Subject: Floor cleaning robot for our rental fleet

We rent cleaning machines to shops, clinics and sports halls. We need a commercial floor cleaning robot that sweeps, scrubs and dries hard indoor floors by itself in one pass. We would take about 1,000 a year. The machines change hands every few weeks and nobody treats them gently. Price them for the middle of the market: cost matters, but so do repairs.

It has to pass 650 mm gaps, park in a bay 850 mm long and stand under a 700 mm shelf, measured over everything that sticks out. Empty, it may weigh 90 kg at most. It should carry 15 litres of clean water, scrub at least 350 mm wide, sweep at least 500 mm wide, work at 0.7 m/s and run 4.4 hours on a charge.

Our buildings have door sills of 15 mm and ramps of up to 7 degrees, often wet. Temperatures run from 5 to 40 °C, and customers use mild alkaline cleaner.

It must charge on the docks that we already own. These are 150 mm high and feed 29.2 V at up to 15 A through two contacts, 140 mm apart and 110 mm above the floor.

It works among the public, so it must meet IEC 63327, stop short of descending stairs, and stop when its front touches somebody. One person must be able to wheel a stopped machine out of the way.

Whatever cleans the floor must come out without tools, so that our staff can wash it between customers.

**Design reasoning**

**1. Loads: what 15 litres and a ramp ask for**

I size for the 90 kg limit plus 15 kg of clean and 10 kg of dirty water: 115 kg. On a 7° ramp that pulls 115 × 9.81 × sin 7° = 137 N. The squeegee drags another 35 N (70 N at a friction of 0.5). The other hard cases are a 15 mm sill and a stop ahead of stairs.

**2. Three unsprung casters, two sprung drive wheels**

The tanks stand side by side, so 15 kg comes and goes 117 mm off centre. With rigid drive wheels and sprung casters, the body would sink and lean as they fill, and the cleaning height would go with it. So three unsprung casters set the level, and springs press the drive wheels down. The springs give 56 mm × 2.87 N/mm = 161 N on the left and 68 × 2.87 = 195 N on the heavier right. With their own weight the tyres bear 195 and 229 N.

Each wheel arm rides on two parallel 100 mm links, so motor torque does not lift the chassis. At the foot of a 7° ramp the wheels must drop 17.5 mm; they have 21 mm. At the crest they must rise as far but meet their stop after 11 mm, and the body rocks over them. Links and stop pins must give them 7 mm more.

**3. Gearless wheels with spring brakes**

Between battery and tyre there are 67 mm, too little for a gear motor of 100 mm. I use 165 mm hub motors of 5.5 Nm rated and 16 Nm peak each.

- Ramp: (137 + 35) N × 0.0825 m = 14.2 Nm, against 11 Nm rated and 32 Nm peak for the pair. That is above the rating, so how long a climb may last must be worked out. The tyres need a friction of 172 / 424 = 0.41.
- Parking: 137 N × 0.0825 m = 11.3 Nm, against 20 Nm from two spring-applied brakes, if the tyres find a friction of 137 / 424 = 0.32.
- Sill: 229 N × 47 mm = 10.8 Nm per wheel, below peak, but the edge needs a friction of 0.70. After 11 mm the arms meet their stops and the wheels may have to lift the whole machine: about 564 N × 25 mm = 14 Nm each. A 20° shoe ahead of each caster wheel lifts it on to the step.

**4. Two rollers between caster and tyres**

From the front caster's swing to the tyres there are 154 mm. Two 200 mm scrubbing discs would reach back between the tyres to the battery and leave no room for a debris tray. Two 60 mm rollers at 62 mm pitch take 122 mm and slide out sideways through a 142 mm arch; a pair of 80 mm rollers would not. They turn against each other and flick debris into a tray behind them. Their bristles are 386 mm wide, and two side brushes sweep 586 mm.

Each roller has a 75 W motor and a 12:38 belt: 947 rpm and 0.72 Nm. It needs about 45 N × 0.4 × 0.03 m = 0.54 Nm. The belt pulls about 40 N, a light load for 608 bearings. Each side brush gets 0.7 Nm, or 7.8 N at the tips of its tufts.

**5. Tools that float on the floor**

Rollers and squeegee each hang from a yoke on two 12 mm rods. Each has a self-locking actuator that lifts it 35 mm. The actuator's pin has 27 mm of travel in a slot, so at work each tool can sink 15 mm or rise 12 mm, and it rocks on a pin in the middle of its yoke. Weight and springs, not the actuator, set the pressure: about 90 N on the rollers and 70 N on the squeegee. The heaviest lift is the squeegee, with 32 N of weight and 2 × 47 N of spring at the top: 126 N against 300 N.

**6. Water down, water up**

A pump of 0.5 l/min feeds eleven jets over the front roller's leading edge. The squeegee is 486 mm wide, so it reaches 50 mm past the bristles on each side and covers the tyre tracks. A curved squeegee would hold water better in turns, but a straight one can be cut from an extrusion. The price is that water is shut off a metre before each turn and lanes overlap.

Both tanks come from one rotational mould. The recovery tank bears the fan's full 15 kPa when its hose is blocked, so its wall is 6 mm in place of the clean tank's 4, which makes it 3.4 times as stiff; its creep at 40 °C has yet to be worked out.

**7. Battery**

A lithium iron phosphate pack of 25.6 V × 50 Ah = 1,280 Wh weighs 12 kg. Lead-acid at 35 Wh/kg would weigh 37 kg and take a 70 kg machine past 90. The pack sits low in a well and drops out below. The rear contacts match the dock; drain and key switch lie above its 150 mm.

**8. Stopping, touching, pushing**

Two sensors look down through the waist and see the floor 412 mm ahead of the point where the front caster's wheel touches it. At 0.7 m/s and a friction of 0.5, the stop takes 0.7² / (2 × 1.84) = 133 mm, plus 105 mm for 0.15 s of reaction. At 1.2 m/s it would be about 570 mm. On the rollers' wet film, stopping in time takes a friction of 0.30 from 0.8 m/s but 0.22 from 0.7 m/s, so the controller holds work speed to 0.7 m/s. Near obstacles and on to sills it is 0.2 m/s, down ramps 0.1 m/s.

A tape switch lies in the bumper on 28 mm of foam. The stop button cuts the motors' contactor and, by a contact of its own, the brakes' supply. A hold-to-run bar in the pull-up handle opens the brakes, so the stopped machine can roll. It draws on a small pack of its own, 24 V and 0.7 Ah, which sits in the battery's case ahead of the key switch and is charged there.

**9. A dry front and a wet back**

A steel bulkhead carries the electronics on its front and pump and valve on its rear; fan and tanks stand behind it. Cables pass through grommets, with free loops at wheel arms and roller deck. A concertina hose follows the squeegee.

**Making 1,000 a year**

- Chassis, brackets, arms: laser-cut, folded 2 and 3 mm steel, coated. This volume doesn't repay press tools, and clinched nuts give thin sheet its threads.
- Wet tools: stainless 304 sheet, welded where they need no service.
- Body shell, lid, covers, doors: injection-moulded PC-ABS, with 1° of draft and slides for side openings.
- Bumper: pressed EPDM. Blades and foam: die cut.
- Squeegee carrier: aluminium extrusion, sawn and drilled.
- Rods and pins: turned stainless. Guide bushes: turned acetal.
- Bought: motors, actuators, casters, fan, pump, battery, sensors, screen, handle mast.

**Assembly and service**

1. Fit nuts, posts, lidar and casters to the chassis.
2. Build each wheel with its arm on the bench, bolt it in, and add its spring from above.
3. Fit battery walls, guides, yokes and actuators; hang both tools.
4. Add side brushes, battery strap and front cover.
5. Add upper deck, bulkhead, fan, tanks, hoop and mast.
6. Close with rear cover, shell and lid; fit tray and doors; raise the battery.

For washing, rollers, tray and squeegee come out through side doors with quarter-turn knobs.

**Check against the brief**

- Size 650 × 850 × 700 mm: met, 587 wide, 766 long (about 820 with the deeper bumper), 631 high with the handle down.
- 90 kg empty: estimated at 70 kg, perhaps 78, plus 5 or more for the larger battery; to be weighed.
- 15 litres: only just, with the water about 22 mm up in the filler's neck; to be measured.
- Scrubbing 350 mm, sweeping 500 mm: met, 386 and 586.
- 0.7 m/s: set exactly; stopping short of stairs from it on the wet film is still to be tested.
- 4.4 hours: missed over the battery's life. A new pack gives 1,280 Wh / 290 W = 4.4 h with the fan at part speed and nothing held in reserve, which is still to be tested. Packs fade to 80% and a tenth must be left for the way to the dock, which leaves 4.4 × 0.8 × 0.9 = 3.2 h, so this one must grow to 50 / (0.8 × 0.9) = 70 Ah or more: rollers (107 W), side brushes (30), pump and valve (17), computer and screen (33), brakes (48) and squeegee drag (25) leave the fan 30 of the 290 W, before lights, sensors and losses. Wheel arms and squeegee hem in its well, so before it is ordered the 290 W must be measured and the fit of denser cells checked.
- Drying in one pass: to be tested; turns are the weak place.
- 15 mm sill: missed in the wet, to be tested in the dry. At a friction of 0.5 the tyres slip from rest, so the controller rolls it on to sills at 0.2 m/s. The tyres then lack 424 N × tan (35° − 27°) = 60 N at first and nothing 10 mm on: 0.3 J, of the 70 × 0.2² / 2 = 1.4 J in the empty machine. At a wet 0.22 they lack 424 N × tan (35° − 12°) = 180 N, fading over 30 mm: 2.7 J, so wet sills are missed until the tread grips better.
- 7° ramp: missed in the wet, where a friction of 0.22 gives the tyres 93 N, against 172 N to climb and 137 N to stand. They need a grippier tread and more of the weight, then the wet test. Torque suffices for short climbs only.
- Temperature and cleaner: to be tested. Alkali attacks the bare aluminium of squeegee carrier, port tube, yokes and bearing housings, which need a coat.
- Dock: met, with contacts 140 mm apart and 110 mm up, 8 cells × 3.65 V = 29.2 V, and 20 A fuses for 15 A.
- IEC 63327 and stairs: to be tested.
- Front contact: missed. Once the switch has closed, the foam gives 21 mm, but the stop from 0.2 m/s at a wet friction of 0.22 takes 30 + 25 = 55 mm. Down a 7° ramp even the friction of 0.41 that a climb needs leaves only 172 − 137 = 35 N for braking, so there it creeps at 0.1 m/s and stops in 15 + 16 = 31 mm. The cover is notched for the caster behind the middle 92 mm of the bumper, so a thin post there is felt least. The bumper must come forward, as the bay allows, with a steel strip across the notch and 28 × 55 / 21 = 73 mm of foam. At its height of 12 mm such deep foam would buckle, so a taller lip has to be worked out, with new places for chin, line sensor and tape switch, and then tested.
- Moved by one person: not shown yet, though the brakes open with the key off or the main battery flat too. Fed through the key, the brakes would stay shut just then; the release pack holds them open for 0.7 Ah / 2 A = 21 minutes. Once it is empty as well, they stay shut until the robot is charged. Tools left down drag 35 + 90 × 0.4 = 71 N; the whole push must be measured. On a 7° ramp the released machine pulls 137 N, so a means to slow it must be designed.
- Cleaning tools out by hand: met for rollers, tray and squeegee, missed for the side brushes, which need the nose raised. They must unclip from the side, so nobody reaches under a raised machine. What has to be worked out and tried is a catch that holds when a tuft snags, yet lets go to a hand that comes in under the skirt, 36 mm above the floor. New squeegee blades need a key once the carrier is out.
- Rough handling: not shown; knocks to doors, bumper and handle are to be tested.
- Price: not costed; parts and tooling must be quoted before release.

Other trade-offs: at full flow the clean water lasts 30 minutes; the recovery tank stops work at about 10 litres, perhaps with clean water left, which the buyer has yet to agree to; the tray holds 0.33 litres; a battery change needs the robot on a lift.

The model that follows doesn't have the larger battery, the deeper bumper or the unclipping side brushes yet. It can't be released until these three, the tyres and the arm stops are changed, the bare aluminium is coated, the released machine can be slowed on a ramp, the open sums are done and every test above is passed, wet grip and sills first.

design.py (build123d, millimetres) builds the pieces and their assembly, and ends with product, the parts list, where each made piece names the folder of its shop programs. Its other words: bodies: what moves as one, the first standing still; joins: how the copies of a body hold; joints: a tree, each at 0 in the pose drawn; stops: copies that meet at the end of a range; loops: pins that close a linkage; couples: gears, screws, belts and cables; rolls: how it runs on the floor; springs: their two ends; cables: drawn only; order: each copy with the way it comes from, and how far; show: about six seconds of the product at work; along: threaded on before the wire is fixed; carries: the load of its use; yearly: how many are made in a year; spec: the ratings, loads, sizes and flows of such a product; drives: what moves each axis; tools: tool points with their payload. Part 1 of 5:

FILE: design.py
"""S100 floor cleaning robot. The front points to -x, the left side is -y, the origin lies on the floor between the drive wheels."""

import functools
import math

from build123d import *


# ---------------------------------------------------------------- white body
HALF_LENGTH, HALF_WIDTH, CORNER, TOP = 340, 270, 60, 609
DRAFT, SEAM = 1, 1
SHELL_WALL, LID_WALL, COVER_WALL = 4, 3.5, 3
BODY_FRONT, BODY_REAR, BODY_STEP = 222, 253, (-15, 48)
SLOPE_FOOT, SLOPE, TOP_EDGE, BROW = 474, 42, 18, 22
LID_FRONT, LID_REAR, LID_SEAM = -94, 256, 558
NOTCH_X, NOTCH_W, NOTCH_H = 190, 70, 16  # finger notch in the lid's right edge
WELL = LID_SEAM - SEAM  # floor of the well under the lid
SPRUE_AT, SPRUE_HOLE, WELL_RIBS = (10, 0), 16, (-25, 40)
HINGE_X, HINGE_Y, HINGE_Z, HINGE_PITCH, LEAF_X, LEAF_Z = -76, 170, 601, 36, (-54, -22), 598
SCREEN_W, SCREEN_H, SCREEN_UP, GLASS = 302, 178, 103, 1.5
DISPLAY_W, DISPLAY_H, DISPLAY_T = 268, 158, 10
WINDOW_W, WINDOW_H, WINDOW_Z, PANE = 36, 132, 384, 2
BAR_W, BAR_H, BAR_X, BAR_Z = 32, 250, 164, 412
STOP_AT, EYE_AT, POWER_AT, START_AT, PANEL_HOLE = (-138, 92), (-138, 0), (-138, -92), (-194, 43), 22.5
RAIL_X, RAIL_HALF, RAIL_W = 288, 190, 10  # rail and grip are the head of a handle that pulls up
GRIP_L, GRIP_W, GRIP_H, GRIP_ARCH, RELEASE = 100, 44, 16, (50, 10), (22, 40)
RAIL_H, RAIL_R, GRIP_WALL, GRIP_SCREW, RELEASE_DEPTH, LEAD_X = 20, 3, 3, 32, 10, 8
MAST, MAST_WALL, MAST_PLAY, MAST_HEAD, MAST_TOP, MAST_BUSH, MAST_STROKE = (36, 14), 1.2, 0.1, (32, 80), 574, 524, 220

# ---------------------------------------------------------------- grey base
SKIRT, BASE_FRONT, BASE_REAR, BASE_STEP, BASE_EDGE = 36, 178, 225, (-18, 28), 4
SPLIT, LEDGE, BAND_INSET, GUIDE_T = 42, 30, 13, 3
CHIN, CHIN_CORNER, CHIN_FOOT, CHIN_TOP, CHIN_END, CHIN_PROUD = 25, 72, 61, 92, -325, 1.5
LIP, LIP_SIDE, LIP_CORNER, LIP_TOP, LIP_END = 35, 2, 68, 59, -289  # lip and chin are the bumper
SKIN, SKIN_TOP, SKIN_LAND, NOSE_STEP, NOSE_NOTCH = 3, 82, 14, (-310, 44), (92, 83)
SWITCH_Z, SWITCH_H, SWITCH_T, SWITCH_END, FOAM_END = 50, 12, 4, -320, -330
DOOR_X, DOOR_W, DOOR_TOP, DOOR_FACE, KNOB_D, KNOB_Z = 167, 162, 130, 269.2, 42, 80
SKIRT_SCREW_X, SKIRT_SCREW_Z = 15, 47
ARCH_HALF, ARCH_TOP, HOOK_U, HOOK_Z, CAM_L, CAM_W, CAM_HUB, CAM_STOP = 71, 125, 74, 48, 52, 14, 26, 32
KNOB_H, KNOB_STEM, KNOB_PEG, KNOB_RING, KNOB_GAP = 10, (18, 12), 2.5, (18, 2), 1.6  # the O-ring under the knob is squeezed by a fifth
SONAR_Y, SONAR_Z, SONAR = 141, 107, (32, 20)
RANGER_X, RANGER_Z, RANGER = 276, 99, (20, 38)
LINE_Z, LINE_SENSOR, LINE_BODY, BEZEL = 78, (94, 20), (80, 13), 2
NECK = [(-230, 42, 20), (-186, 120, 40), (-60, 200, 60)]  # half outline of the neck in the waist
CONTACT_Y, CONTACT_Z, CONTACT, CONTACT_PITCH, KEY_Y, KEY_Z = 70, 110, (70, 24, 2), 50, 70, 184
STUD_D, STUD_L, STUD_NUT, LUG_T, LUG_L, LUG_BARREL = 5, 16, 4.7, 0.8, 18, 2.6

# ---------------------------------------------------------------- chassis and upper frame
THICK, THIN = 3, 2
CHASSIS_TOP, CHASSIS_HALF, CHASSIS_END, CHASSIS_FLANGE = 162, 261.8, 332, 253
UNDER = CHASSIS_TOP - THICK
BATTERY_X, BATTERY_Z, BATTERY, STRAP_X, STRAP_Y = 60, 40, (170, 240, 175), 55, 150
BATTERY_TOP, PAD_T, PAD_SQUEEZE, PLUG_AT, EAR_Y, BATTERY_PLAY = BATTERY_Z + BATTERY[2], 9, 3, (92, -75), 133, 3
STRAP_Z = BATTERY_TOP + PAD_T - PAD_SQUEEZE
DECK_FRONT, DECK_REAR, DECK_STEP = CHASSIS_TOP + 60, CHASSIS_TOP + 90, (-25, 25)
BULKHEAD_X, BULKHEAD_HALF, FRAME_TOP = -85, 250, WELL - SHELL_WALL
BULKHEAD_WAYS, CHASSIS_WAYS, WAY_D = ((-60, 268), (20, 268), (116, 372)), ((-255, -135), (-255, 135), (284, -35)), 40
CHASSIS_SLOTS, DECK_SLOTS, SLOT = ((-114, -75), (-114, 75)), ((-133, -80), (-133, 80), (-55, -70), (-55, 70)), (34, 76)
MOTOR_WAYS, MOTOR_WAY_D = ((-202, 54), (-72, -98), (-72, 98)), 20
HOOP_X, HOOP_W, HOOP_CROWN, HOOP_Y, HOOP_TOP, WELL_NUT_Z, WELL_NUT_D = 214, 40, 50, 228, FRAME_TOP - THIN, (320, 510), 13
CAMERA_BACK, CAMERA_PITCH = -303, 45

# ---------------------------------------------------------------- wheels and side brushes
WHEEL_D, TYRE_W, TRACK = 165, 46, 420
AXLE_Z, AXLE_D, AXLE_FLATS, AXLE_L, AXLE_NUT = WHEEL_D / 2, 16, 14, 20, 14.8
# Each wheel rides on two parallel links, so the motor's torque neither lifts the chassis nor unloads the tyre
ARM_Y, ARM_TOP, ARM_FOOT, ARM_ENDS, ARM_WEB = 154, 128, 19, (-24, 45), 18
LINK_L, LINK_W, LINK_TOP, LINK_FOOT, LINK_END, LINK_RISE = 100, 45.3, 15, 11, 12, 8  # rising toward the wheel, they add 0.14 of its thrust to its load
CHEEK_X, CHEEK_HOLE, CHEEK_HALF, CHEEK_FEET, LINK_Z, STOP_Z = 118, 14, (26, 32), (22, 10.5), (62, 108), 90
PIVOT_D, PIN_PLAY, BUSH_D, CHEEK_GAP, CLIP_PLAY = 10, 0.05, 12, 48.4, 0.8  # the side play of links and pins takes up the scatter of folded widths
# The right side is the heavier, so its spring is the longer: with their own weight the tyres bear 195 and 229 N, and no caster goes light
SPRING_D, SPRING_WIRE, SPRING_COILS, SPRING_FREE = 36, 3, 8, {-1: 118, 1: 130}
BRIDGE_Z, BRIDGE_W, BRIDGE_SCREW = 190, 40, 31
CASTERS = ((-292, 0), (280, -160), (280, 160))  # three rigid points keep the body level, whichever tank is full
CASTER_D, CASTER_H, CASTER_TRAIL, CASTER_PITCH = 75, 100, 18, 44
SHOE_TIP, SHOE_HEEL, SHOE_SLOPE = -52, (-2, 6), 20  # a ramp ahead of each caster's wheel lifts it on to a 20 mm step
BRUSH_X, BRUSH_Y, BRUSH_R, TUFTS, TUFT_D, TUFT_PHASE = -304, 203, 90, 10, 4, 7
TUFT_ROOT, TUFT_Z, TUFT_DIP, TUFT_SET = 18, 34, 30, 12  # unbent, a tuft would end 7 mm under the floor
BRUSH_SEAT, HUB_D, HUB_Z, HUB_SEAT, HUB_TOP, HUB_BOSS = 58, 52, 24, 38, 51, 13  # the hub clears a 20 mm step
HUB_FLATS, HUB_PLAY, HUB_WASHER = 8, 0.1, 1

# ---------------------------------------------------------------- roller deck, squeegee and their lifts
DECK_X, ROLLER_D, ROLLER_PITCH, ROLLER_ENDS, BRISTLE_HALF = -165, 60, 62, (-233, 195), 193  # the blades reach 50 mm past the bristles on each side
ROLLER_Z, ROLLERS = ROLLER_D / 2, (DECK_X - ROLLER_PITCH / 2, DECK_X + ROLLER_PITCH / 2)
TOOL_TOP, HOOD_FRONT, HOOD_REAR, DRIVE_Y, PLATE_T, IDLER_Y = 66, -233, -72, 203, 4, -238
BELT_PITCH, SMALL_TEETH, LARGE_TEETH, BELT_CENTRES, BELT_Y, BELT_W = 3, 12, 38, 64.8, 227, 15  # HTD 3M belt, 207 long
PULLEY_HALF, SMALL_SET, LARGE_SET = BELT_W / 2 + 0.5, -12, 4  # the toothed face and the set screws, from the belt's middle
SMALL_R, LARGE_R = (n * BELT_PITCH / (2 * math.pi) - 0.38 for n in (SMALL_TEETH, LARGE_TEETH))
MOTOR_Z, MOTOR_D, MOTOR_L, MOTOR_PCD = ROLLER_Z + BELT_CENTRES, 52, 80, 36
HOUSING_PCD, DOG_FLATS, SHAFT_FLAT, GUARD_R, GUARD_H, GUARD_WALL = 37, 17, 0.5, 23, 30, 2.5
SPRAY_X, SPRAY_Z, SPRAY_D, SPRAY_ENDS, JETS, JET_D, SPRAY_FEED = -222, 74, 8, (-224, 184), range(-165, 166, 33), 1, 30
TRAY_FRONT, TRAY_HEEL, TRAY_FLOOR, TRAY_LIP, TRAY_HALF, TRAY_T = -101, -46, 7, 33, 181, 1.5
TRAY_SCREW, TRAY_HANDLE, NOSE_Z, NOSE_RAMP = (-112, -221), (-246, -196), 20, 20
WING_AT, WING_L, WING_TURN, TRAY_EYE, TRAY_EYE_PITCH = (-92, 186), 26, 40, (-87, 30), 36
SQUEEGEE_X, SQUEEGEE_HALF, CARRIER_W, BLADE_T, BLADE_H, BLADE_SCREW_Z = 194, 243, 44, 3, 40, 28
BLADE_SCREWS, PORT_Y, PORT_D, CAP_T, SKID_Z = range(-225, 226, 90), 70, 26, 8, 3
NOTCHES, NOTCH = range(-228, 229, 38), (8, 6)
HAND_KNOB_Y = (-203, 218)  # unequal, so that the carrier goes in one way only
LIFT, LIFTS, LIFT_PIN_Z, LIFT_TOP_Z, LIFT_GAP, CLEVIS_D = 35, ((DECK_X, 85), (SQUEEGEE_X, 130)), 122, 240, 37, 6
YOKE_W, YOKE_T, YOKE_HALF, YOKE_PORT, ROCK_Z, ROCK_W, ROCK_PLAY = 48, 12, (100, 146), 38, 78, 40, 0.5  # each tool rocks on a pin in the middle of its yoke
YOKE_UNDER, YOKE_TOP = ROCK_Z - YOKE_T / 2, ROCK_Z + YOKE_T / 2
SINK, OVERRUN, CLEVIS_SLOT = 15, 2, 27  # a tool's travel below the floor's level, its room over the full lift, and its float on the pin
STROKE, CLEVIS_GAP = LIFT + SINK, 18
TOOL_SPRING_D, TOOL_SPRING_WIRE, TOOL_SPRING_COILS, TOOL_SPRING_FREE = 30, 2, 8, 99  # 19 N each: with its weight, 70 N on the squeegee
DECK_SPRING_D, DECK_SPRING_WIRE, DECK_SPRING_COILS, DECK_SPRING_FREE = 36, 2.2, 10, 146  # 28 N: with the deck's weight, 90 N on the rollers, 0.23 N for each mm of their width
DECK_SPRING_AT = (DECK_X, -130)  # opposite the motors, so that both ends of the rollers bear alike
ROD_THREAD, STUB_THREAD, CAP_THREAD, SPIGOT_L, AIR_WALL = 12, 7, 10, 42, 2
ROD_D, GUIDE_D, GUIDE_TOP, GUIDE_PCD = 12, 24, 194, 42

# ---------------------------------------------------------------- water, air and electronics
TANK_X, TANK_Y, TANK_L, TANK_W, TANK_EDGE = 180, 117, 256, 218, 20
CLEAN_WALL, RECOVERY_WALL = 4, 6  # the recovery tank bears the fan's full 15 kPa when the hose is blocked
TANK_Z, TANK_TOP, FILLER_X, FILLER_D, FILLER_BORE, FILLER_TOP = DECK_REAR + THIN, HOOP_TOP - 3, 146, 130, 114, 580  # a hand goes through the filler
TANK_FRONT = TANK_X - TANK_L / 2
AIR_Z, AIR_D, OUTLET_Z, FLOAT_Y, FLOAT_Z, PIPE_ENDS = 504, 32, 290, 55, (296, 466), (220, 514)
CAP_SEAT, CAP_SEAL_H = FILLER_BORE / 2 - 4, 8  # the groove for a cap's lip seal
AIR_SPIGOT, STRAINER_X, STRAINER_H, OUTLET_L = 26, 176, 30, 28
FILTER_D, FILTER_H, FILTER_Z = 84, 20, 548  # the air is drawn off in the filler's neck, 100 mm over the full level
DRAIN_AT, DRAIN_Z, DRAIN_OUT, DRAIN_SOCKET, DRAIN_GASKET, G1 = (262, 160), 198, 21, 16, 1.6, 33.25  # ISO 228 G1 thread; the gasket is squeezed by a fifth
DRAIN_TAIL, DRAIN_TAIL_D, DRAIN_HOSE_D, DRAIN_BEND, DRAIN_CLIP_Z, DRAIN_TOP = (24, 54), 25, 31, 100, 505, 535
SPOUT_Z, SPOUT_D = 494, 24
SMALL_PORT, LARGE_PORT, STEM_D, SEAL_T = 22, 40, 16, 3
FAN_X, FAN_Z, FAN_D, FAN_H, FAN_PCD, FAN_SHELF = -15, 362, 104, 80, 124, 347
MUFFLER_AT, MUFFLER_D, EXHAUST_D, EXHAUST_Z = (-61, 144), 48, 34, (135, 245)
LIDAR_X, LIDAR_D, LIDAR_HOLE, LIDAR_PITCH = -278, 66, 70, 80
CLIFF_AT = ((-312, 100, 0), (292, 233, 90))  # x, y and turn: at the nose, and outside the tyres' track behind
DROP_X, DROP_Y, DROP_Z, DROP_DIP, DROP_SLOT = -263, 230, 244, 30, (-316, -284, 24)  # two sensors look out through the waist at the floor 410 mm ahead of the caster
SPEAKER_AT, SPEAKER_H = (-248, 148), 22
BOARD_AT, BOARD_SIZE, BOARD_HOLES, BOARD_T, BOARD_LIFT = (-116, 460), (200, 130), (188, 118), 1.6, 10
LIGHT_BOARD, LIGHT_HOLES, LIGHT_LIFT, LIGHT_PLUG = (24, 236), (-90, 0, 90), 20, -111
# Units screwed to the bulkhead: y, z, width, height, depth, sockets. The last two hang on its wet side.
UNITS = {
    "Computer": (140, 470, 170, 120, 52, 7),
    "Wheel drive": (-164, 314, 150, 96, 32, 7),
    "Roller drive": (200, 321, 80, 110, 30, 4),
    "Contactor": (-56, 340, 44, 70, 44, 8),
    "Main fuse": (-4, 337, 36, 70, 26, 7),
    "Converter": (44, 334, 44, 64, 22, 3),
    "Pump": (-160, 457, 48, 110, 52, 1),
    "Water valve": (-60, 457, 30, 44, 40, 1),
}
WET_UNITS, BARB_OUT, BARB_L, SOCKET_PITCH, SOCKET_H = ("Pump", "Water valve"), 23, 12, 16, 6
# The controller's sockets: a row for supply and outputs, a row and two columns for inputs, and a column for the CAN bus
OUTPUTS = ("Supply", "Motor rail", "Contactor", "Fan", "Right brush", "Squeegee lift", "Deck lift", "Left brush", "Pump", "Water valve", "Converter", "Right bar", "Rear strip", "Front strip", "Left bar")
INPUTS = ("Stop", "Start", "Power", "Full", "Low", "Ranger 4", "Ranger 2", "Sonar 2", "Cliff 2", "Bumper", "Line", "Cliff 1", "Sonar 1", "Ranger 1", "Ranger 3")
MORE_INPUTS = ("Drop 1", "Drop 2", "Cliff 3", "Cliff 4", "Sonar 3", "Sonar 4", "Dock", "Tray")
BUSES = ("Computer", "Roller drive", "Wheel drive", "Battery")
PLUG_PITCH, PLUG_ROW, PLUG_COLUMN = 12, 48, -88

# ---------------------------------------------------------------- modelling helpers
X, Y, Z = Vector(1, 0, 0), Vector(0, 1, 0), Vector(0, 0, 1)
ADD, CUT, KEEP = Mode.ADD, Mode.SUBTRACT, Mode.INTERSECT
SIDES, FAR, O = (-1, 1), 900, (0, 0, 0)
CLEAR = {3: 3.4, 4: 4.5, 5: 5.5, 6: 6.6}  # ISO 273 clearance holes
SHANK = {4: 5.4, 5: 6.4, 6: 8.7}  # holes for self-clinching nuts
PITCH = {3: 0.5, 4: 0.7, 5: 0.8, 6: 1, 16: 1.5, 22: 1, G1: 2.309}


def tan(degrees):
    return math.tan(math.radians(degrees))


def polar(r, degrees):
    return r * math.cos(math.radians(degrees)), r * math.sin(math.radians(degrees))


def swing_to(u, v, gap):
    """The angle to the u axis of a line through the origin that passes the gap under the point (u, v)."""
    return math.degrees(math.atan2(v, u) - math.asin(gap / math.hypot(u, v)))


def ring(d, count, start=0, about=(0, 0)):
    return [(about[0] + u, about[1] + v) for u, v in (polar(d / 2, start + 360 * k / count) for k in range(count))]


def grid(us, vs):
    return [(u, v) for u in us for v in vs]


def pair(half, about=0):
    return about - half, about + half


def level(points, z):
    return [(x, y, z) for x, y in points]


def mirrored(half):
    """The points of a half outline, then their images across v = 0."""
    return [*half, *[(p[0], -p[1], *p[2:]) for p in reversed(half)]]


def outline(points, r=0):
    """A closed outline through (u, v) or (u, v, corner radius)."""
    with BuildSketch() as s:
        with BuildLine():
            Polyline(*[p[:2] for p in points], close=True)
        make_face()
        for p in points:
            if radius := p[2] if len(p) > 2 else r:
                fillet(s.vertices().sort_by_distance((*p[:2], 0))[0], radius)
    return s.sketch


def panel(u0, u1, v0, v1, r=0):
    return outline([(u0, v0), (u1, v0), (u1, v1), (u0, v1)], r)


def centred(w, h, r=0, at=(0, 0)):
    return panel(*pair(w / 2, at[0]), *pair(h / 2, at[1]), r)


def oval(w, h, at=(0, 0)):
    with BuildSketch() as s:
        with Locations(at):
            SlotOverall(max(w, h), min(w, h), rotation=0 if w > h else 90)
    return s.sketch


def hexagon(flats):
    with BuildSketch() as s:
        RegularPolygon(flats / 2, 6, major_radius=False)
    return s.sketch


def beside(points, d):
    """The points of an open line, moved d to its left."""
    ways = [(Vector(b[:2]) - Vector(a[:2])).normalized() for a, b in zip(points, points[1:])]
    corners = zip(points, [ways[0], *ways], [*ways, ways[-1]])
    return [(p[0] - (a.Y + b.Y) * d / (1 + a.dot(b)), p[1] + (a.X + b.X) * d / (1 + a.dot(b)), round(a.cross(b).Z, 6)) for p, a, b in corners]


def folded(points, t, r=None):
    """The section of a bent sheet: the points run along one face, the metal lies to their left, the inside radius is t unless given."""
    radius = lambda turn: 0 if not turn else (r or t) + t * (turn > 0)
    near = [(u, v, radius(turn)) for u, v, turn in beside(points, 0)]
    far = [(u, v, radius(-turn)) for u, v, turn in beside(points, t)]
    return outline([*near, *reversed(far)])


def prism(sketch, axis, a, b, mode=ADD):
    """Extrudes a sketch from a to b along "x" (drawn in y, z), "y" (drawn in x, z) or "z" (drawn in x, y)."""
    plane, way = {"x": (Plane.YZ.offset(a), X), "y": (Plane.XZ.offset(-a), Y), "z": (Plane.XY.offset(a), Z)}[axis]
    extrude(plane * sketch, amount=abs(b - a), dir=way if b > a else -way, mode=mode)


def slab(plane, sketch, a, b, mode=ADD):
    """Extrudes a sketch from a to b along the normal of its plane."""
    extrude(plane.offset(a) * sketch, amount=abs(b - a), dir=plane.z_dir * (1 if b > a else -1), mode=mode)


def block(x0, x1, y0, y1, z0, z1, mode=ADD):
    with Locations(((x0 + x1) / 2, (y0 + y1) / 2, (z0 + z1) / 2)):
        Box(abs(x1 - x0), abs(y1 - y0), abs(z1 - z0), mode=mode)


def rods(d, points, way, length, mode=ADD, draft=0):
    """Cylinders, or cones that narrow by the draft, that start at the points and run along way."""
    with Locations(*[Plane(Vector(p), z_dir=way) for p in points]):
        if draft:
            Cone(d / 2, d / 2 - length * tan(draft), length, align=(Align.CENTER, Align.CENTER, Align.MIN), mode=mode)
        else:
            Cylinder(d / 2, length, align=(Align.CENTER, Align.CENTER, Align.MIN), mode=mode)


def holes(d, points, way, depth, draft=0):
    rods(d, points, way, depth, CUT, draft)


def turned(profile, mode=ADD):
    """Revolves the points (radius, z) about z."""
    revolve(Plane.XZ * outline(profile), Axis.Z, mode=mode)


def tapped(d, points, way, depth):
    """Blind tapped holes at the major diameter, over a core hole that runs three pitches deeper and ends in the drill's point."""
    core, floor = (d - PITCH[d]) / 2, depth + 3 * PITCH[d]
    section = Plane.XZ * outline([(0, 0), (d / 2, 0), (d / 2, depth), (core, depth), (core, floor), (0, floor + core / tan(59))])
    for p in points:
        revolve(Plane(Vector(p), z_dir=way).location * section, Axis(p, way), mode=CUT)


def thread(d, points, way, length, male=False):
    return [{"male": male, "d": d, "pitch": PITCH[d], "from": list(p), "to": list(Vector(p) + Vector(way) * length)} for p in points]


def lean(z, foot):
    """How far a moulded wall that starts at the height foot has leant in at z."""
    return (z - foot) * tan(DRAFT)


def plan(d=0, front=HALF_LENGTH, nose=CORNER):
    """The robot's outline from above, shrunk by d."""
    return outline(mirrored([(d - front, HALF_WIDTH - d, nose - d), (HALF_LENGTH - d, HALF_WIDTH - d, CORNER - d)]))


def wall(out, along, z, foot):
    """A plane on the leaning outer wall that faces out: its y runs up the wall."""
    reach = (HALF_LENGTH if out.X else HALF_WIDTH) - lean(z, foot)
    return Plane(out * reach + (Y if out.X else X) * along + Z * z, x_dir=Z.cross(out), z_dir=out + Z * tan(DRAFT))


def square(plane):
    """The axis that lies nearest to a leaning wall's normal: a mould's slide draws along it."""
    return Vector([round(c) for c in plane.z_dir])


def slide_form(plane, sketch, a, b):
    """A sketch on a leaning wall, drawn from a to b along the slide."""
    extrude(plane.offset(a) * sketch, amount=b - a, dir=square(plane))


def on(plane, points, z=0):
    return [plane.from_local_coords((u, v, z)) for u, v in points]


def stand(point, way, x=None):
    """The place of a piece whose z points along way."""
    return Plane(Vector(point), x_dir=x, z_dir=way).location


# ---------------------------------------------------------------- places that several pieces share
SLOPE_PLANE = Plane((lean(SLOPE_FOOT, BODY_FRONT) - HALF_LENGTH, 0, SLOPE_FOOT), x_dir=-Y, z_dir=Z - X * tan(SLOPE))
SCREEN_PLANE = SLOPE_PLANE.shift_origin(on(SLOPE_PLANE, [(0, SCREEN_UP)])[0])
START_PLANE = SLOPE_PLANE.shift_origin(on(SLOPE_PLANE, [START_AT])[0])
WINDOW_PLANE = wall(-X, 0, WINDOW_Z, BODY_FRONT)
BAR_PLANES = [wall(Y * s, BAR_X, BAR_Z, BODY_FRONT) for s in SIDES]
SONAR_PLANES = [wall(X * end, s * SONAR_Y, SONAR_Z, SKIRT) for end in SIDES for s in SIDES]
RANGER_PLANES = [wall(Y * s, x, RANGER_Z, SKIRT) for x in pair(RANGER_X) for s in SIDES]
CHIN_RUN = Vector(CHIN + lean(CHIN_TOP, CHIN_FOOT), 0, CHIN_TOP - CHIN_FOOT)
LINE_PLANE = Plane(Vector(lean(CHIN_FOOT, SKIRT) - HALF_LENGTH - CHIN - CHIN_PROUD, 0, CHIN_FOOT) + CHIN_RUN * ((LINE_Z - CHIN_FOOT) / CHIN_RUN.Z), x_dir=-Y, z_dir=CHIN_RUN.cross(Y))
SWITCH_LEAD = (-HALF_LENGTH, 84, 70)
STRIP_LEAD = (-125, -162.5, BASE_FRONT)
CONTACT_PLANES = [wall(X, s * CONTACT_Y, CONTACT_Z, SKIRT) for s in SIDES]
KEY_PLANE, SOCKET_PLANE = wall(X, -KEY_Y, KEY_Z, SKIRT), wall(X, -SONAR_Y, KEY_Z, SKIRT)
DRAIN_PLANE, DOCK_PLANE = wall(X, DRAIN_AT[1], DRAIN_Z, SKIRT), wall(X, 0, CONTACT_Z, SKIRT)
DRAIN_AXIS, DRAIN_CLIP_PLANE = DRAIN_PLANE.offset(DRAIN_OUT).origin, wall(X, 0, DRAIN_CLIP_Z, BODY_FRONT)
RELEASE_PLANE = Plane((RAIL_X, 0, TOP + GRIP_H))
DROP_PLANE = Plane(Pos(DROP_X, 0, DROP_Z) * Rot(Y=-DROP_DIP) * Plane(O, x_dir=Z, z_dir=X).location)
DROP_PLANES = [Plane(Pos(0, y) * DROP_PLANE.location) for y in pair(DROP_Y)]
CLIFF_PLANES = [Plane((x, s * y, UNDER), x_dir=(*polar(1, turn), 0), z_dir=Z) for x, y, turn in CLIFF_AT for s in SIDES]
STOP_PLANE, EYE_PLANE, POWER_PLANE = (Plane((*p, TOP)) for p in (STOP_AT, EYE_AT, POWER_AT))
DOOR_PLANES = [Plane((x, s * DOOR_FACE, SKIRT), x_dir=X * -s, z_dir=Y * s) for x in pair(DOOR_X) for s in SIDES]
UNIT_PLANES = {n: Plane((BULKHEAD_X + THIN, y, z), x_dir=Y, z_dir=X) if n in WET_UNITS else Plane((BULKHEAD_X, y, z), x_dir=-Y, z_dir=-X) for n, (y, z, *_) in UNITS.items()}
BOARD_PLANE = Plane((BULKHEAD_X + THIN - BOARD_LIFT, *BOARD_AT), x_dir=-Y, z_dir=-X)
LIGHT_PLANES = [Plane((BAR_X, s * (HOOP_Y + LIGHT_LIFT), BAR_Z), x_dir=X * -s, z_dir=Y * s) for s in SIDES]

# Hole patterns
WELL_HOLES = grid(pair(103, BATTERY_X), (-90, 0, 90))
STRAP_HOLES = grid([STRAP_X], pair(STRAP_Y))
FLOOR_HOLES = grid(pair(73, BATTERY_X), pair(EAR_Y))
PLUG_HOLES = grid([STRAP_X], pair(16, PLUG_AT[1]))
CHEEK_HOLES = [q for y in pair(ARM_Y) for side in pair(CHEEK_FEET[1], y) for q in grid(pair(CHEEK_FEET[0], CHEEK_X), [side])]
BRIDGE_HOLES = [(x, y) for y in pair(ARM_Y) for x in pair(BRIDGE_SCREW)]
CASTER_FEET = grid(pair(18), pair(52))
CASTER_HOLES = grid(pair(CASTER_PITCH / 2), pair(CASTER_PITCH / 2))
BRUSH_FEET = grid(pair(11), [-43])
BRUSH_MOTOR_HOLES = ring(28, 3, 90)
LIFT_FEET = grid(pair(13), [LIFT_GAP / 2 + 16])
LIFT_EARS = grid(pair(9), [0])
CLEVIS_FEET = grid(pair(8), [CLEVIS_GAP / 2 + 15])
CLEVIS_HOLES = [(x, s * y) for s in SIDES for x, y in CLEVIS_FEET]
GUIDES = [(x, s * y) for x, y in LIFTS for s in SIDES]
GUIDE_HOLES = ring(GUIDE_PCD, 3, 180)
LIDAR_HOLES = grid(pair(LIDAR_PITCH / 2), [0])
CLIFF_HOLES = grid([0], pair(21))
DROP_FEET = grid([DROP_X + 31], pair(14))
DROP_SEATS = [(u, y + v) for y in pair(DROP_Y) for u, v in DROP_FEET]
TRAY_EYE_HOLES = grid([0], pair(TRAY_EYE_PITCH / 2))
GRIP_HOLES = grid([0], pair(GRIP_SCREW))
MAST_FEET, MAST_LUGS = (grid([s * (MAST[0] / 2 + 10)], pair(9)) for s in (1, -1))
FRONT_CUPS = [*grid([-272], pair(218)), *grid([-85], pair(245))]
LEDGE_POSTS = [*grid([75], pair(246)), *grid([316], pair(110))]
FRONT_POSTS = [(-212, 0), *grid([-72], pair(176))]
REAR_POSTS = [*grid([46], pair(174)), *grid([246], pair(232)), (RAIL_X, 0)]
POSTS = [*FRONT_POSTS, *LEDGE_POSTS, *REAR_POSTS]
BULKHEAD_FEET = grid([BULKHEAD_X - 15], (-160, -45, 45, 160))
HOOP_FEET = grid(pair(16, HOOP_X - 8), pair(HOOP_Y + 15))
SHELL_HOLES = [*grid([HOOP_X], (-217, 0, 217)), *grid([BULKHEAD_X + 24], (-235, 0, 235))]
HINGE_FEET = grid([HINGE_X + 15], pair(HINGE_PITCH / 2))
LEAF_HOLES = grid(LEAF_X, pair(HINGE_PITCH / 2))
SPEAKER_FEET = grid(pair(31), [0])
GRILLE = [(0, 0), *ring(17, 6), *ring(34, 12)]
CAMERA_FEET = grid([CAMERA_BACK + 20], pair(11))
FAN_FEET = ring(FAN_PCD, 3, 90)
FAN_BRACKET_HOLES = grid(pair(35, TANK_Y), [FAN_SHELF - 32])
MOTOR_HOLES = ring(MOTOR_PCD, 4, 45)
HOUSING_HOLES = ring(HOUSING_PCD, 3, 90)
GUARD_POSTS = grid([DECK_X], (56, 104))
IDLER_HOLES = grid(pair(22, DECK_X), [IDLER_Y + 17])
CLIP_Y, CLIP_REACH = (-152, 114), 12
CAP_HOLES = grid(pair(17), [TOOL_TOP - 11])
BOARD_POSTS = grid((-BOARD_HOLES[0] / 2, 0, BOARD_HOLES[0] / 2), pair(BOARD_HOLES[1] / 2))
PLUGS = {
    **{name: (PLUG_PITCH * (k - (len(row) - 1) / 2), v) for row, v in ((OUTPUTS, -PLUG_ROW), (INPUTS, PLUG_ROW)) for k, name in enumerate(row)},
    **{name: (PLUG_COLUMN, PLUG_PITCH * (2 - k)) for k, name in enumerate(BUSES)},
    **{name: (-PLUG_COLUMN - PLUG_PITCH * (k // 4), PLUG_PITCH * (k % 4)) for k, name in enumerate(MORE_INPUTS)},
    "Stop": (PLUG_COLUMN + 2, PLUG_ROW),  # wider than its neighbours
    "Supply": (PLUG_COLUMN + 6, -PLUG_ROW),  # leaves room for the corner screw's driver
    "Brakes": (PLUG_COLUMN + 10, 8),
}
CONTACT_HOLES = grid(pair(CONTACT_PITCH / 2), [0])


def shifted(points, by):
    return [(u + by[0], v + by[1]) for u, v in points]


def both_sides(points, centre):
    """A pattern about a centre on the right side, and the same turned half round on the left."""
    return [(centre[0] + s * u, s * (centre[1] + v)) for s in SIDES for u, v in points]


def unit_holes(name):
    return grid([0], pair(UNITS[name][3] / 2 + 6))


def unit_sockets(name):
    _, _, w, h, _, count = UNITS[name]
    columns = min(count, w // SOCKET_PITCH)
    return [(SOCKET_PITCH * (k % columns - (columns - 1) / 2), 10 - h / 2 + SOCKET_PITCH * (k // columns)) for k in range(count)]


# ---------------------------------------------------------------- white body
def below(line):
    """All that lies under a line in the side view."""
    return outline([*line, (FAR, -FAR), (-FAR, -FAR)])


BODY_RIM = [(-FAR, BODY_FRONT), (BODY_STEP[0], BODY_FRONT, 60), (BODY_STEP[1], BODY_REAR, 60), (FAR, BODY_REAR)]


@functools.cache
def body_form(inset=0):
    """The white body as one solid, shrunk by inset."""
    foot = SLOPE_PLANE.offset(-inset).origin
    slope = lambda z: foot.X + (z - foot.Z) / tan(SLOPE)
    low, top = BODY_FRONT - 20, TOP - inset
    with BuildPart() as p:
        loft([Pos(Z=z) * plan(inset + lean(z, BODY_FRONT)) for z in (low, TOP + 20)], ruled=True)
        prism(outline([(slope(low - 1), low - 1), (slope(top), top, BROW - inset), (FAR, top), (FAR, low - 1)]), "y", -FAR, FAR, KEEP)
        walls = [e for f in p.faces() if abs(f.normal_at().Z) < 0.1 for e in f.edges()]
        fillet([e for f in p.faces() if f.normal_at().Z > 0.1 for e in f.edges() if e in walls], TOP_EDGE - inset)
    return p.part


def lid_side(grow=0, swing=0):
    """The lid in the side view, grown all round, and further in front where its edge swings."""
    line = [(LID_FRONT - swing - 1, TOP + 60), (LID_FRONT - swing + 1, LID_SEAM), (LID_REAR - 18, LID_SEAM), (LID_REAR + 21, TOP + 60)]
    return outline([(u, v, 15 + grow if turn else 0) for u, v, turn in beside(line, -grow)])


@functools.cache
def shell_form(inset=0):
    """The body less the well for the lid and the groove for the rail."""
    with BuildPart() as p:
        add(body_form(inset))
        prism(lid_side(SEAM + inset, 1.2), "y", -FAR, FAR, CUT)
        loft([Pos(RAIL_X, 0, z - inset) * centred(RAIL_W + 2 * g, 2 * RAIL_HALF + 2 * g, g) for z, g in ((TOP - RAIL_H - 1, 0.5 + inset), (TOP + 5, 1 + inset))], ruled=True, mode=CUT)
    return p.part


def screen_pocket(w, h, r, depth):
    """A pocket in the slope that takes a piece square to it, and still leaves the mould upward."""
    low = SCREEN_PLANE.offset(-depth)
    with BuildPart() as p:
        slab(low, centred(w, h, r), 0, depth + 5)
        extrude(low * centred(w, h, r), amount=depth + 12, dir=Z + X * tan(2))
    return p.part


def pane_seat(plane, w, h):
    """A through window with a ledge for its pane."""
    with BuildPart() as p:
        slide_form(plane, oval(w + 0.4, h + 0.4), -PANE, 70)
        slide_form(plane, oval(w - 8, h - 8), -SHELL_WALL - 1, 0)
    return p.part


def mast_opening():
    """The grip covers it"""
    with BuildPart() as p:
        loft([Pos(RAIL_X, 0, z) * centred(*[v + 2 * g for v in MAST_HEAD], 4 + g) for z, g in ((TOP - RAIL_H - SHELL_WALL - 2, 1.5), (TOP + 1, 2))], ruled=True)
    return p.part


def moulded_shell():
    with BuildPart() as p:
        add(shell_form())
        add(shell_form(SHELL_WALL), mode=CUT)
        prism(below(BODY_RIM), "y", -FAR, FAR, CUT)
        for x in WELL_RIBS:
            loft([Pos(x, 0, z) * centred(w, 2 * half) for z, w, half in ((WELL - SHELL_WALL - 12, 1.8, 236), (WELL - SHELL_WALL + 1, 2.3, 250))], ruled=True)
        for u in pair(SCREEN_W / 2 + 12):  # beside the screen
            loft([Pos(Z=-drop) * (SCREEN_PLANE.offset(1 - SHELL_WALL) * centred(w, h, at=(u, -4))) for drop, w, h in ((0, 2.3, 164), (14, 1.8, 140))], ruled=True)
        add(screen_pocket(SCREEN_W + 0.6, SCREEN_H + 0.6, 14.3, GLASS), mode=CUT)
        add(screen_pocket(DISPLAY_W + 2, DISPLAY_H + 2, 4, SHELL_WALL + 1), mode=CUT)
        add([pane_seat(WINDOW_PLANE, WINDOW_W, WINDOW_H), *[pane_seat(plane, BAR_W, BAR_H) for plane in BAR_PLANES]], mode=CUT)
        holes(PANEL_HOLE, [(*at, TOP) for at in (STOP_AT, EYE_AT, POWER_AT)], -Z, SHELL_WALL, 1)
        add(mast_opening(), mode=CUT)
        holes(FILLER_D + 8, level(grid([FILLER_X], pair(TANK_Y)), WELL), -Z, SHELL_WALL, 1)
        holes(CLEAR[5] + 1, level(SHELL_HOLES, WELL), -Z, SHELL_WALL, 1)
        holes(CLEAR[4] + 1, level([q for y in pair(HINGE_Y) for q in shifted(HINGE_FEET, (0, y))], WELL), -Z, SHELL_WALL, 1)
    return p.part


def make_body_shell():
    with BuildPart() as p:
        add(moulded_shell())
        holes(PANEL_HOLE, [START_PLANE.offset(1).origin], -START_PLANE.z_dir, SHELL_WALL + 2)
        holes(SPRUE_HOLE, [(*SPRUE_AT, WELL)], -Z, SHELL_WALL)
        holes(CLEAR[4], [DRAIN_CLIP_PLANE.offset(1).origin], -DRAIN_CLIP_PLANE.z_dir, SHELL_WALL + 2)
    return p.part


def lid_notch():
    return outline([(NOTCH_X + u, LID_SEAM + v, r) for u, v, r in ((-NOTCH_W / 2, -1, 0), (6 - NOTCH_W / 2, NOTCH_H, 6), (NOTCH_W / 2 - 6, NOTCH_H, 6), (NOTCH_W / 2, -1, 0))])


def make_lid():
    ceiling = TOP - LID_WALL
    bosses = [q for y in pair(HINGE_Y) for q in shifted(LEAF_HOLES, (0, y))]
    with BuildPart() as p:
        add(body_form())
        add(body_form(LID_WALL), mode=CUT)
        prism(lid_side(), "y", -FAR, FAR, KEEP)
        prism(lid_notch(), "y", 0, FAR, CUT)
        for x in range(-10, 231, 80):  # ribs under the crown
            loft([Pos(x, 0, z) * centred(w, 2 * half) for z, w, half in ((ceiling - 8, 1.6, 236), (ceiling + 1, 2, 244))], ruled=True)
        for y in {y for _, y in bosses}:  # webs tie each hinge's two rows of bosses to the first rib
            loft([Pos(0, y, z) * panel(LEAF_X[0], -10, *pair(w / 2)) for z, w in ((LEAF_Z + 0.5, 1.6), (ceiling + 1, 2))], ruled=True)
        rods(7.6, level(bosses, ceiling + 1), -Z, ceiling + 1 - LEAF_Z, draft=1)
        holes(2.9, level(bosses, LEAF_Z), Z, ceiling - LEAF_Z + 0.5, 0.5)
    return p.part


def make_front_window():
    with BuildPart() as p:
        prism(oval(WINDOW_W, WINDOW_H), "z", -PANE, 0)
    return p.part


def make_light_bar():
    with BuildPart() as p:
        prism(oval(BAR_W, BAR_H), "z", -PANE, 0)
    return p.part


def make_rear_rail():
    with BuildPart() as p:
        prism(panel(*pair(RAIL_W / 2), -RAIL_H, 0, RAIL_R), "y", *pair(RAIL_HALF))
        holes(CLEAR[5], level(GRIP_HOLES, 0), -Z, RAIL_H)
    return p.part


def grip_form(inset=0):
    with BuildPart() as p:
        loft([Pos(Z=z) * centred(GRIP_W - 2 * d, GRIP_L - 2 * d, 14 - d) for z, d in ((0, inset), (GRIP_H - inset, inset + 5))], ruled=True)
        fillet(p.faces().sort_by(Axis.Z)[-1].edges(), 5 - inset)
    return p.part


def grip_arch():
    """Lets the fingertips under the grip's top, from the front and from behind."""
    half, high = GRIP_ARCH[0] / 2, GRIP_ARCH[1]
    return outline([(-half - 2, -1), (half + 2, -1), (half, high, 4), (-half, high, 4)])


def make_rear_grip():
    with BuildPart() as p:
        add(grip_form())
        add(grip_form(GRIP_WALL), mode=CUT)
        prism(grip_arch(), "x", -FAR, FAR, CUT)
        rods(16, level(GRIP_HOLES, GRIP_H - 2), -Z, GRIP_H - 2, draft=1)  # cups for the screws
        holes(11, level(GRIP_HOLES, GRIP_H), -Z, GRIP_H - GRIP_WALL, 1)
        holes(CLEAR[5], level(GRIP_HOLES, 0), Z, GRIP_WALL)
        prism(oval(*[v - 2 * BEZEL + 0.4 for v in RELEASE]), "z", GRIP_H - GRIP_WALL, GRIP_H, CUT)
    return p.part


# ---------------------------------------------------------------- grey base
def neck_plan(grow=0, end=FAR / 2):
    line = [(end, -NECK[-1][1]), *[(x, -y) for x, y, _ in reversed(NECK)], *[(x, y) for x, y, _ in NECK], (end, NECK[-1][1])]
    radii = [0, *[r + grow for *_, r in (*reversed(NECK), *NECK)], 0]
    return outline([(u, v, r) for (u, v, _), r in zip(beside(line, grow), radii)])


def base_wall(inset=0):
    """The base's upright wall, as a solid that runs past top and bottom."""
    with BuildPart() as p:
        loft([Pos(Z=z) * plan(inset + lean(z, SKIRT)) for z in (SKIRT - 10, BASE_REAR + 10)], ruled=True)
    return p.part


@functools.cache
def base_form(inset=0):
    """Both base covers as one solid, shrunk by inset."""
    line = beside([(-FAR, BASE_FRONT), (BASE_STEP[0], BASE_FRONT), (BASE_STEP[1], BASE_REAR), (FAR, BASE_REAR)], -inset)
    with BuildPart() as p:
        add(base_wall(inset))
        prism(below([(u, v, r) for (u, v, _), r in zip(line, (0, 30 + inset, 20 - inset, 0))]), "y", -FAR, FAR, KEEP)
        walls = [e for f in p.faces() if 0 < f.normal_at().Z < 0.1 for e in f.edges()]
        fillet([e for f in p.faces() if f.normal_at().Z > 0.1 for e in f.edges() if e in walls], BASE_EDGE - inset)
    return p.part


def neck_form(inset=0, top=DECK_FRONT):
    low = BASE_FRONT - COVER_WALL - 1 if inset else BASE_FRONT - 1
    with BuildPart() as p:
        loft([Pos(Z=z) * neck_plan(-inset - (z - BASE_FRONT) * tan(2), SPLIT + 20) for z in (low, top)], ruled=True)
    return p.part


def door_line(way):
    half, top = DOOR_W / 2 + 0.6, DOOR_TOP + 0.8
    return [(way * (DOOR_X + u), *rest) for u, *rest in ((-half - 1.6, SKIRT), (-half, top, 6.8), (half, top, 6.8), (half + 1.6, SKIRT))]


def door_opening(way):
    return outline(door_line(way))


def cover_side(way):
    """The front (-1) or the rear (1) cover in the side view, with its door opening; the seam leans with the draft."""
    seam = lambda z: (SPLIT + way * 0.3 + (BASE_REAR - z) * tan(1), z)
    return outline([seam(TOP), seam(SKIRT), *door_line(way), (way * FAR, SKIRT), (way * FAR, TOP)])


def sensor_hole(plane, size):
    with BuildPart() as p:
        slide_form(plane, oval(*[v - 2 * BEZEL + 0.4 for v in size]), -COVER_WALL - 1.5, 90)
    return p.part


def nose_opening():
    """Behind the bumper the wall ends over the brush hubs, and is notched for the caster's swing and the line sensor"""
    (x, z), half, top = NOSE_STEP, NOSE_NOTCH[0] / 2, NOSE_NOTCH[1]
    with BuildPart() as p:
        prism(outline([(-FAR, 0), (x + 4, 0), (x, z), (-FAR, z)]), "y", -FAR, FAR)
        prism(outline([(-half - 3, 0), (half + 3, 0), (half, top, 6), (-half, top, 6)]), "x", -FAR, x)
    return p.part


def moulded_front_cover():
    with BuildPart() as p:
        add([base_form(), neck_form()])
        add([base_form(COVER_WALL), neck_form(COVER_WALL, BASE_REAR + 5)], mode=CUT)
        prism(cover_side(-1), "y", -FAR, FAR, KEEP)
        rods(17, level(FRONT_CUPS, BASE_FRONT - 1), -Z, BASE_FRONT - 1 - CHASSIS_TOP, draft=2)
        holes(12, level(FRONT_CUPS, BASE_FRONT), -Z, BASE_FRONT - CHASSIS_TOP - COVER_WALL, 2)
        holes(CLEAR[5], level(FRONT_CUPS, CHASSIS_TOP), Z, COVER_WALL)
        add(nose_opening(), mode=CUT)
        add([*[sensor_hole(q, SONAR) for q in SONAR_PLANES[:2]], *[sensor_hole(q, RANGER) for q in RANGER_PLANES[:2]]], mode=CUT)
        holes(CLEAR[4], [(SKIRT_SCREW_X, -FAR, SKIRT_SCREW_Z)], Y, 2 * FAR)
        holes(6, [SWITCH_LEAD], X, COVER_WALL + 1)
        holes(5, [STRIP_LEAD], -Z, COVER_WALL)
    return p.part


def make_front_cover():
    with BuildPart() as p:
        add(moulded_front_cover())
        holes(LIDAR_HOLE, [(LIDAR_X, 0, BASE_FRONT)], -Z, COVER_WALL)
    return p.part

def back_holes():
    """For the key switch, the charging socket, the contacts' screws and terminals, the sensors and the drain"""
    inside = lambda planes, points: [v for q in planes for v in on(q, points, -COVER_WALL - 1)]
    with BuildPart() as p:
        rods(PANEL_HOLE, inside((KEY_PLANE, SOCKET_PLANE), [(0, 0)]), X, 60)
        rods(CLEAR[4], inside(CONTACT_PLANES, CONTACT_HOLES), X, 60)
        rods(11, inside(CONTACT_PLANES, [(0, 0)]), X, 60)
        rods(AIR_D + 3, inside([DRAIN_PLANE], [(0, 0)]), X, 60)
        add([sensor_hole(q, SONAR) for q in (*SONAR_PLANES[2:], DOCK_PLANE)])
    return p.part


def make_rear_cover():
    with BuildPart() as p:
        add(base_form())
        add(base_form(COVER_WALL), mode=CUT)
        prism(cover_side(1), "y", -FAR, FAR, KEEP)
        prism(plan(LEDGE), "z", BASE_REAR - COVER_WALL, BASE_REAR, CUT)
        holes(CLEAR[6], level(LEDGE_POSTS, BASE_REAR), -Z, COVER_WALL)
        add([sensor_hole(q, RANGER) for q in RANGER_PLANES[2:]], mode=CUT)
        add(back_holes(), mode=CUT)
    return p.part


# A door hangs on two hooks in the chassis; a quarter turn of its knob swings a cam up behind the top of the arch.
DOOR_DEPTH = DOOR_FACE - CHASSIS_HALF
CAM_DEPTH = DOOR_DEPTH + THICK + 0.2
DOOR_CUP, KNOB_V, HOOK_V = CAM_DEPTH - COVER_WALL, KNOB_Z - SKIRT, HOOK_Z - SKIRT
KNOB_PEGS, KNOB_SEAT = grid(pair(sum(KNOB_STEM) / 4), [0]), 6
HOOK_THROAT = [(0, -COVER_WALL), (HOOK_V, -COVER_WALL - 0.3), (HOOK_V, -CAM_DEPTH - 0.2), (HOOK_V - 6, -CAM_DEPTH - 1)]


def door_hook(u):
    back = -CAM_DEPTH - THICK
    with BuildPart() as p:
        prism(outline([(HOOK_V, -COVER_WALL), *HOOK_THROAT[2:], (HOOK_V - 5.9, back), (HOOK_V + 5.6, back), (HOOK_V + 6, -COVER_WALL)]), "x", *pair(2, u))
        prism(outline([(u - 1.2, -COVER_WALL), (u - 1, back), (u + 1, back), (u + 1.2, -COVER_WALL)]), "y", -FAR, FAR, KEEP)
        prism(outline([*HOOK_THROAT[:2], (HOOK_V, -COVER_WALL)]), "x", *pair(3.5, u))
    return p.part


def make_door():
    high, peg = DOOR_TOP - SKIRT, 4
    beyond = (CAM_W + peg) / 2 - DOOR_CUP * tan(DRAFT)
    with BuildPart() as p:
        prism(outline([(-DOOR_W / 2 - 1.4, 0), (DOOR_W / 2 + 1.4, 0), (DOOR_W / 2, high, 6), (-DOOR_W / 2, high, 6)]), "z", -COVER_WALL, 0)
        for x in (-72, -40, 40, 72):  # ribs on the inside
            block(*pair(0.8, x), 24, high - 6, -COVER_WALL - 3, -COVER_WALL)
        block(*pair(72), high - 7.6, high - 6, -COVER_WALL - 3, -COVER_WALL)
        pads = [*grid(pair(HOOK_U + 5.5), [HOOK_V + 2.5]), *grid(pair(ARCH_HALF + 5.5), [high - 16])]
        rods(peg, level(pads, -COVER_WALL), -Z, DOOR_DEPTH - COVER_WALL, draft=2)  # they lie on the chassis
        rods(peg, level([(-beyond, KNOB_V + CAM_STOP), (CAM_STOP, KNOB_V - beyond)], -COVER_WALL), -Z, DOOR_CUP + THICK, draft=DRAFT)  # stops for the cam
        add([door_hook(u) for u in pair(HOOK_U)])
        rods(KNOB_D + 6.4, [(0, KNOB_V, -COVER_WALL)], -Z, DOOR_CUP, draft=2)
        holes(KNOB_D + 2, [(0, KNOB_V, 0)], -Z, DOOR_CUP, 2)
        holes(KNOB_STEM[0] + 0.4, [(0, KNOB_V, -DOOR_CUP)], -Z, COVER_WALL)
    return p.part


def make_door_knob():
    """A dish with a grip across it; z = 0 is the floor of the door's cup."""
    (stem, hollow), r, floor = (d / 2 for d in KNOB_STEM), KNOB_D / 2, KNOB_GAP + 2.4
    under = [(CLEAR[4] / 2, KNOB_GAP), (hollow - 0.1, KNOB_GAP), (hollow, -COVER_WALL), (stem - 0.1, -COVER_WALL), (stem, KNOB_GAP), (r, KNOB_GAP)]
    dish = [(r - 0.2, KNOB_H, 0.8), (r - 2.2, KNOB_H, 0.8), (r - 2.4, floor, 1), (6.6, floor, 1), (6.4, KNOB_H), (4.2, KNOB_H), (4.1, KNOB_SEAT), (CLEAR[4] / 2, KNOB_SEAT)]
    with BuildPart() as p:
        turned([*under, *dish])
        for s in SIDES:
            loft([Pos(Z=z) * panel(*pair(w / 2), s * 5.5, s * (r - 1.5)) for z, w in ((floor - 0.5, 2.6), (KNOB_H - 0.9, 2.2))], ruled=True)
        rods(KNOB_PEG, level(KNOB_PEGS, -COVER_WALL), -Z, THICK - 0.5)  # they drive the cam
    return p.part


def make_door_cam():
    with BuildPart() as p:
        rods(CAM_HUB, [O], -Z, THICK)
        prism(oval(CAM_W, CAM_L, (0, CAM_L / 2)), "z", -THICK, 0)
        fillet(p.edges().filter_by(Axis.Z).sort_by(Axis.Y).filter_by(lambda q: 0 < q.center().Y < CAM_HUB / 2), 4)
        holes(4, [O], -Z, THICK)
        holes(KNOB_PEG + 0.1, level(KNOB_PEGS, 0), -Z, THICK)
    return p.part


def lip_plan(z, inset=0):
    return plan(inset - LIP_SIDE + lean(z, SKIRT), HALF_LENGTH + LIP - LIP_SIDE, LIP_CORNER)


def chin_plan(z, inset=0):
    """The chin's outline at this height, shrunk by inset square to its slope."""
    share, slant = (CHIN_TOP - z) / CHIN_RUN.Z, inset * (CHIN_RUN.length / CHIN_RUN.Z - 1)
    return plan(inset - CHIN_PROUD + lean(z, SKIRT), HALF_LENGTH + CHIN * share - slant, CORNER + (CHIN_CORNER - CORNER) * share)


def bumper_form(inset=0):
    """Lip and chin as one solid; shrunk by the skin, it is the room that the bumper gives into."""
    top, end = (SKIN_TOP, -SKIN_LAND) if inset else (CHIN_TOP, 0)
    rows = [*[Pos(Z=z - inset) * lip_plan(z - inset, inset) for z in (SKIRT, LIP_TOP)], *[Pos(Z=z) * chin_plan(z, inset) for z in (CHIN_FOOT - inset, top)]]
    side = [(-FAR, 0), (LIP_END + 1, 0), (LIP_END, LIP_TOP), (CHIN_END, CHIN_TOP + 1), (-FAR, CHIN_TOP + 1)]
    with BuildPart() as p:
        loft(rows, ruled=True)
        prism(outline(shifted(side, (end, 0))), "y", -FAR, FAR, KEEP)
    return p.part


SWITCH_SPAN = pair(SWITCH_H / 2, SWITCH_Z)
SWITCH_BACK = Vector(SKIN + SWITCH_T + lean(SWITCH_SPAN[1], SKIRT) - HALF_LENGTH - LIP, SWITCH_LEAD[1], SWITCH_Z)


def make_bumper():
    """A hollow skin of 40 Shore A, open below and bonded along its top and ends: no rib bridges the switch."""
    with BuildPart() as p:
        add(bumper_form())
        add([base_wall(), bumper_form(SKIN)], mode=CUT)
        slab(LINE_PLANE, centred(*[v + 0.4 for v in LINE_BODY]), -SKIN - 1, 1, CUT)
    return p.part


def make_bumper_foam():
    """Of 10 kPa, 28 deep: it closes the switch within 3 mm and 70 N, then gives 21 mm more, of the 55 mm that the stop from 0.2 m/s takes in the wet"""
    with BuildPart() as p:
        prism(lip_plan(SWITCH_SPAN[1], SKIN + SWITCH_T), "z", *SWITCH_SPAN)
        prism(plan(lean(SWITCH_Z, SKIRT)), "z", *SWITCH_SPAN, CUT)
        block(FOAM_END, FAR, -FAR, FAR, *SWITCH_SPAN, CUT)
        prism(panel(CASTERS[0][0] - CASTER_TRAIL - CASTER_D / 2 - 4, 0, *pair(40), 8), "z", *SWITCH_SPAN, CUT)  # for the caster's swing
        prism(panel(-FAR, SWITCH_BACK.X + 15, *pair(6, SWITCH_BACK.Y), 3), "z", *SWITCH_SPAN, CUT)  # for the switch's lead
    return p.part


GUIDE_END = BASE_STEP[0] - 15


def make_front_light_guide():
    with BuildPart() as p:
        prism(plan(lean(BASE_FRONT, SKIRT) + BASE_EDGE), "z", BASE_FRONT, BASE_FRONT + GUIDE_T)
        block(GUIDE_END, FAR, -FAR, FAR, 0, FAR, CUT)
        prism(neck_plan(4.5), "z", 0, FAR, CUT)
        holes(LIDAR_HOLE + 2, [(LIDAR_X, 0, BASE_FRONT)], Z, GUIDE_T)
        holes(4, level(FRONT_CUPS, BASE_FRONT), Z, GUIDE_T)  # the key reaches the cover's screws, which stay captive
    return p.part


def band_plan(inset, t):
    x, y = HALF_LENGTH - inset, HALF_WIDTH - inset
    return folded([(SPLIT + 2, -y), (x, -y), (x, y), (SPLIT + 2, y)], t, CORNER - inset - t)


def make_rear_light_band():
    with BuildPart() as p:
        prism(band_plan(BAND_INSET, GUIDE_T), "z", BASE_REAR, DECK_REAR - 1)
    return p.part


def make_charging_contact():
    with BuildPart() as p:
        prism(centred(*CONTACT[:2], 6), "z", 0, CONTACT[2])
        holes(CLEAR[4], level(CONTACT_HOLES, 0), Z, CONTACT[2])
        holes(STUD_D, [O], Z, CONTACT[2])  # the current leaves by a stud of its own, and no plastic lies in that joint
    return p.part


# ---------------------------------------------------------------- chassis
WHEEL_SEATS = grid([0], pair(ARM_Y))
CASTER_SEATS = [q for at in CASTERS for q in shifted(CASTER_FEET, at)]


def channel(half, top, foot, t):
    """An upside-down U."""
    return folded([(half, foot), (half, top), (-half, top), (-half, foot)], t)


def hat(half, brim, crown, seat, t):
    """A top hat of the inside width 2 half: its crown is tight against the height crown, its brim against seat."""
    s = 1 if crown > seat else -1
    line = [(-brim, seat), (-half, seat), (-half, crown), (half, crown), (half, seat), (brim, seat)]
    return folded(line[::s], t)


def across(points, y):
    return [(x, y, z) for x, z in points]
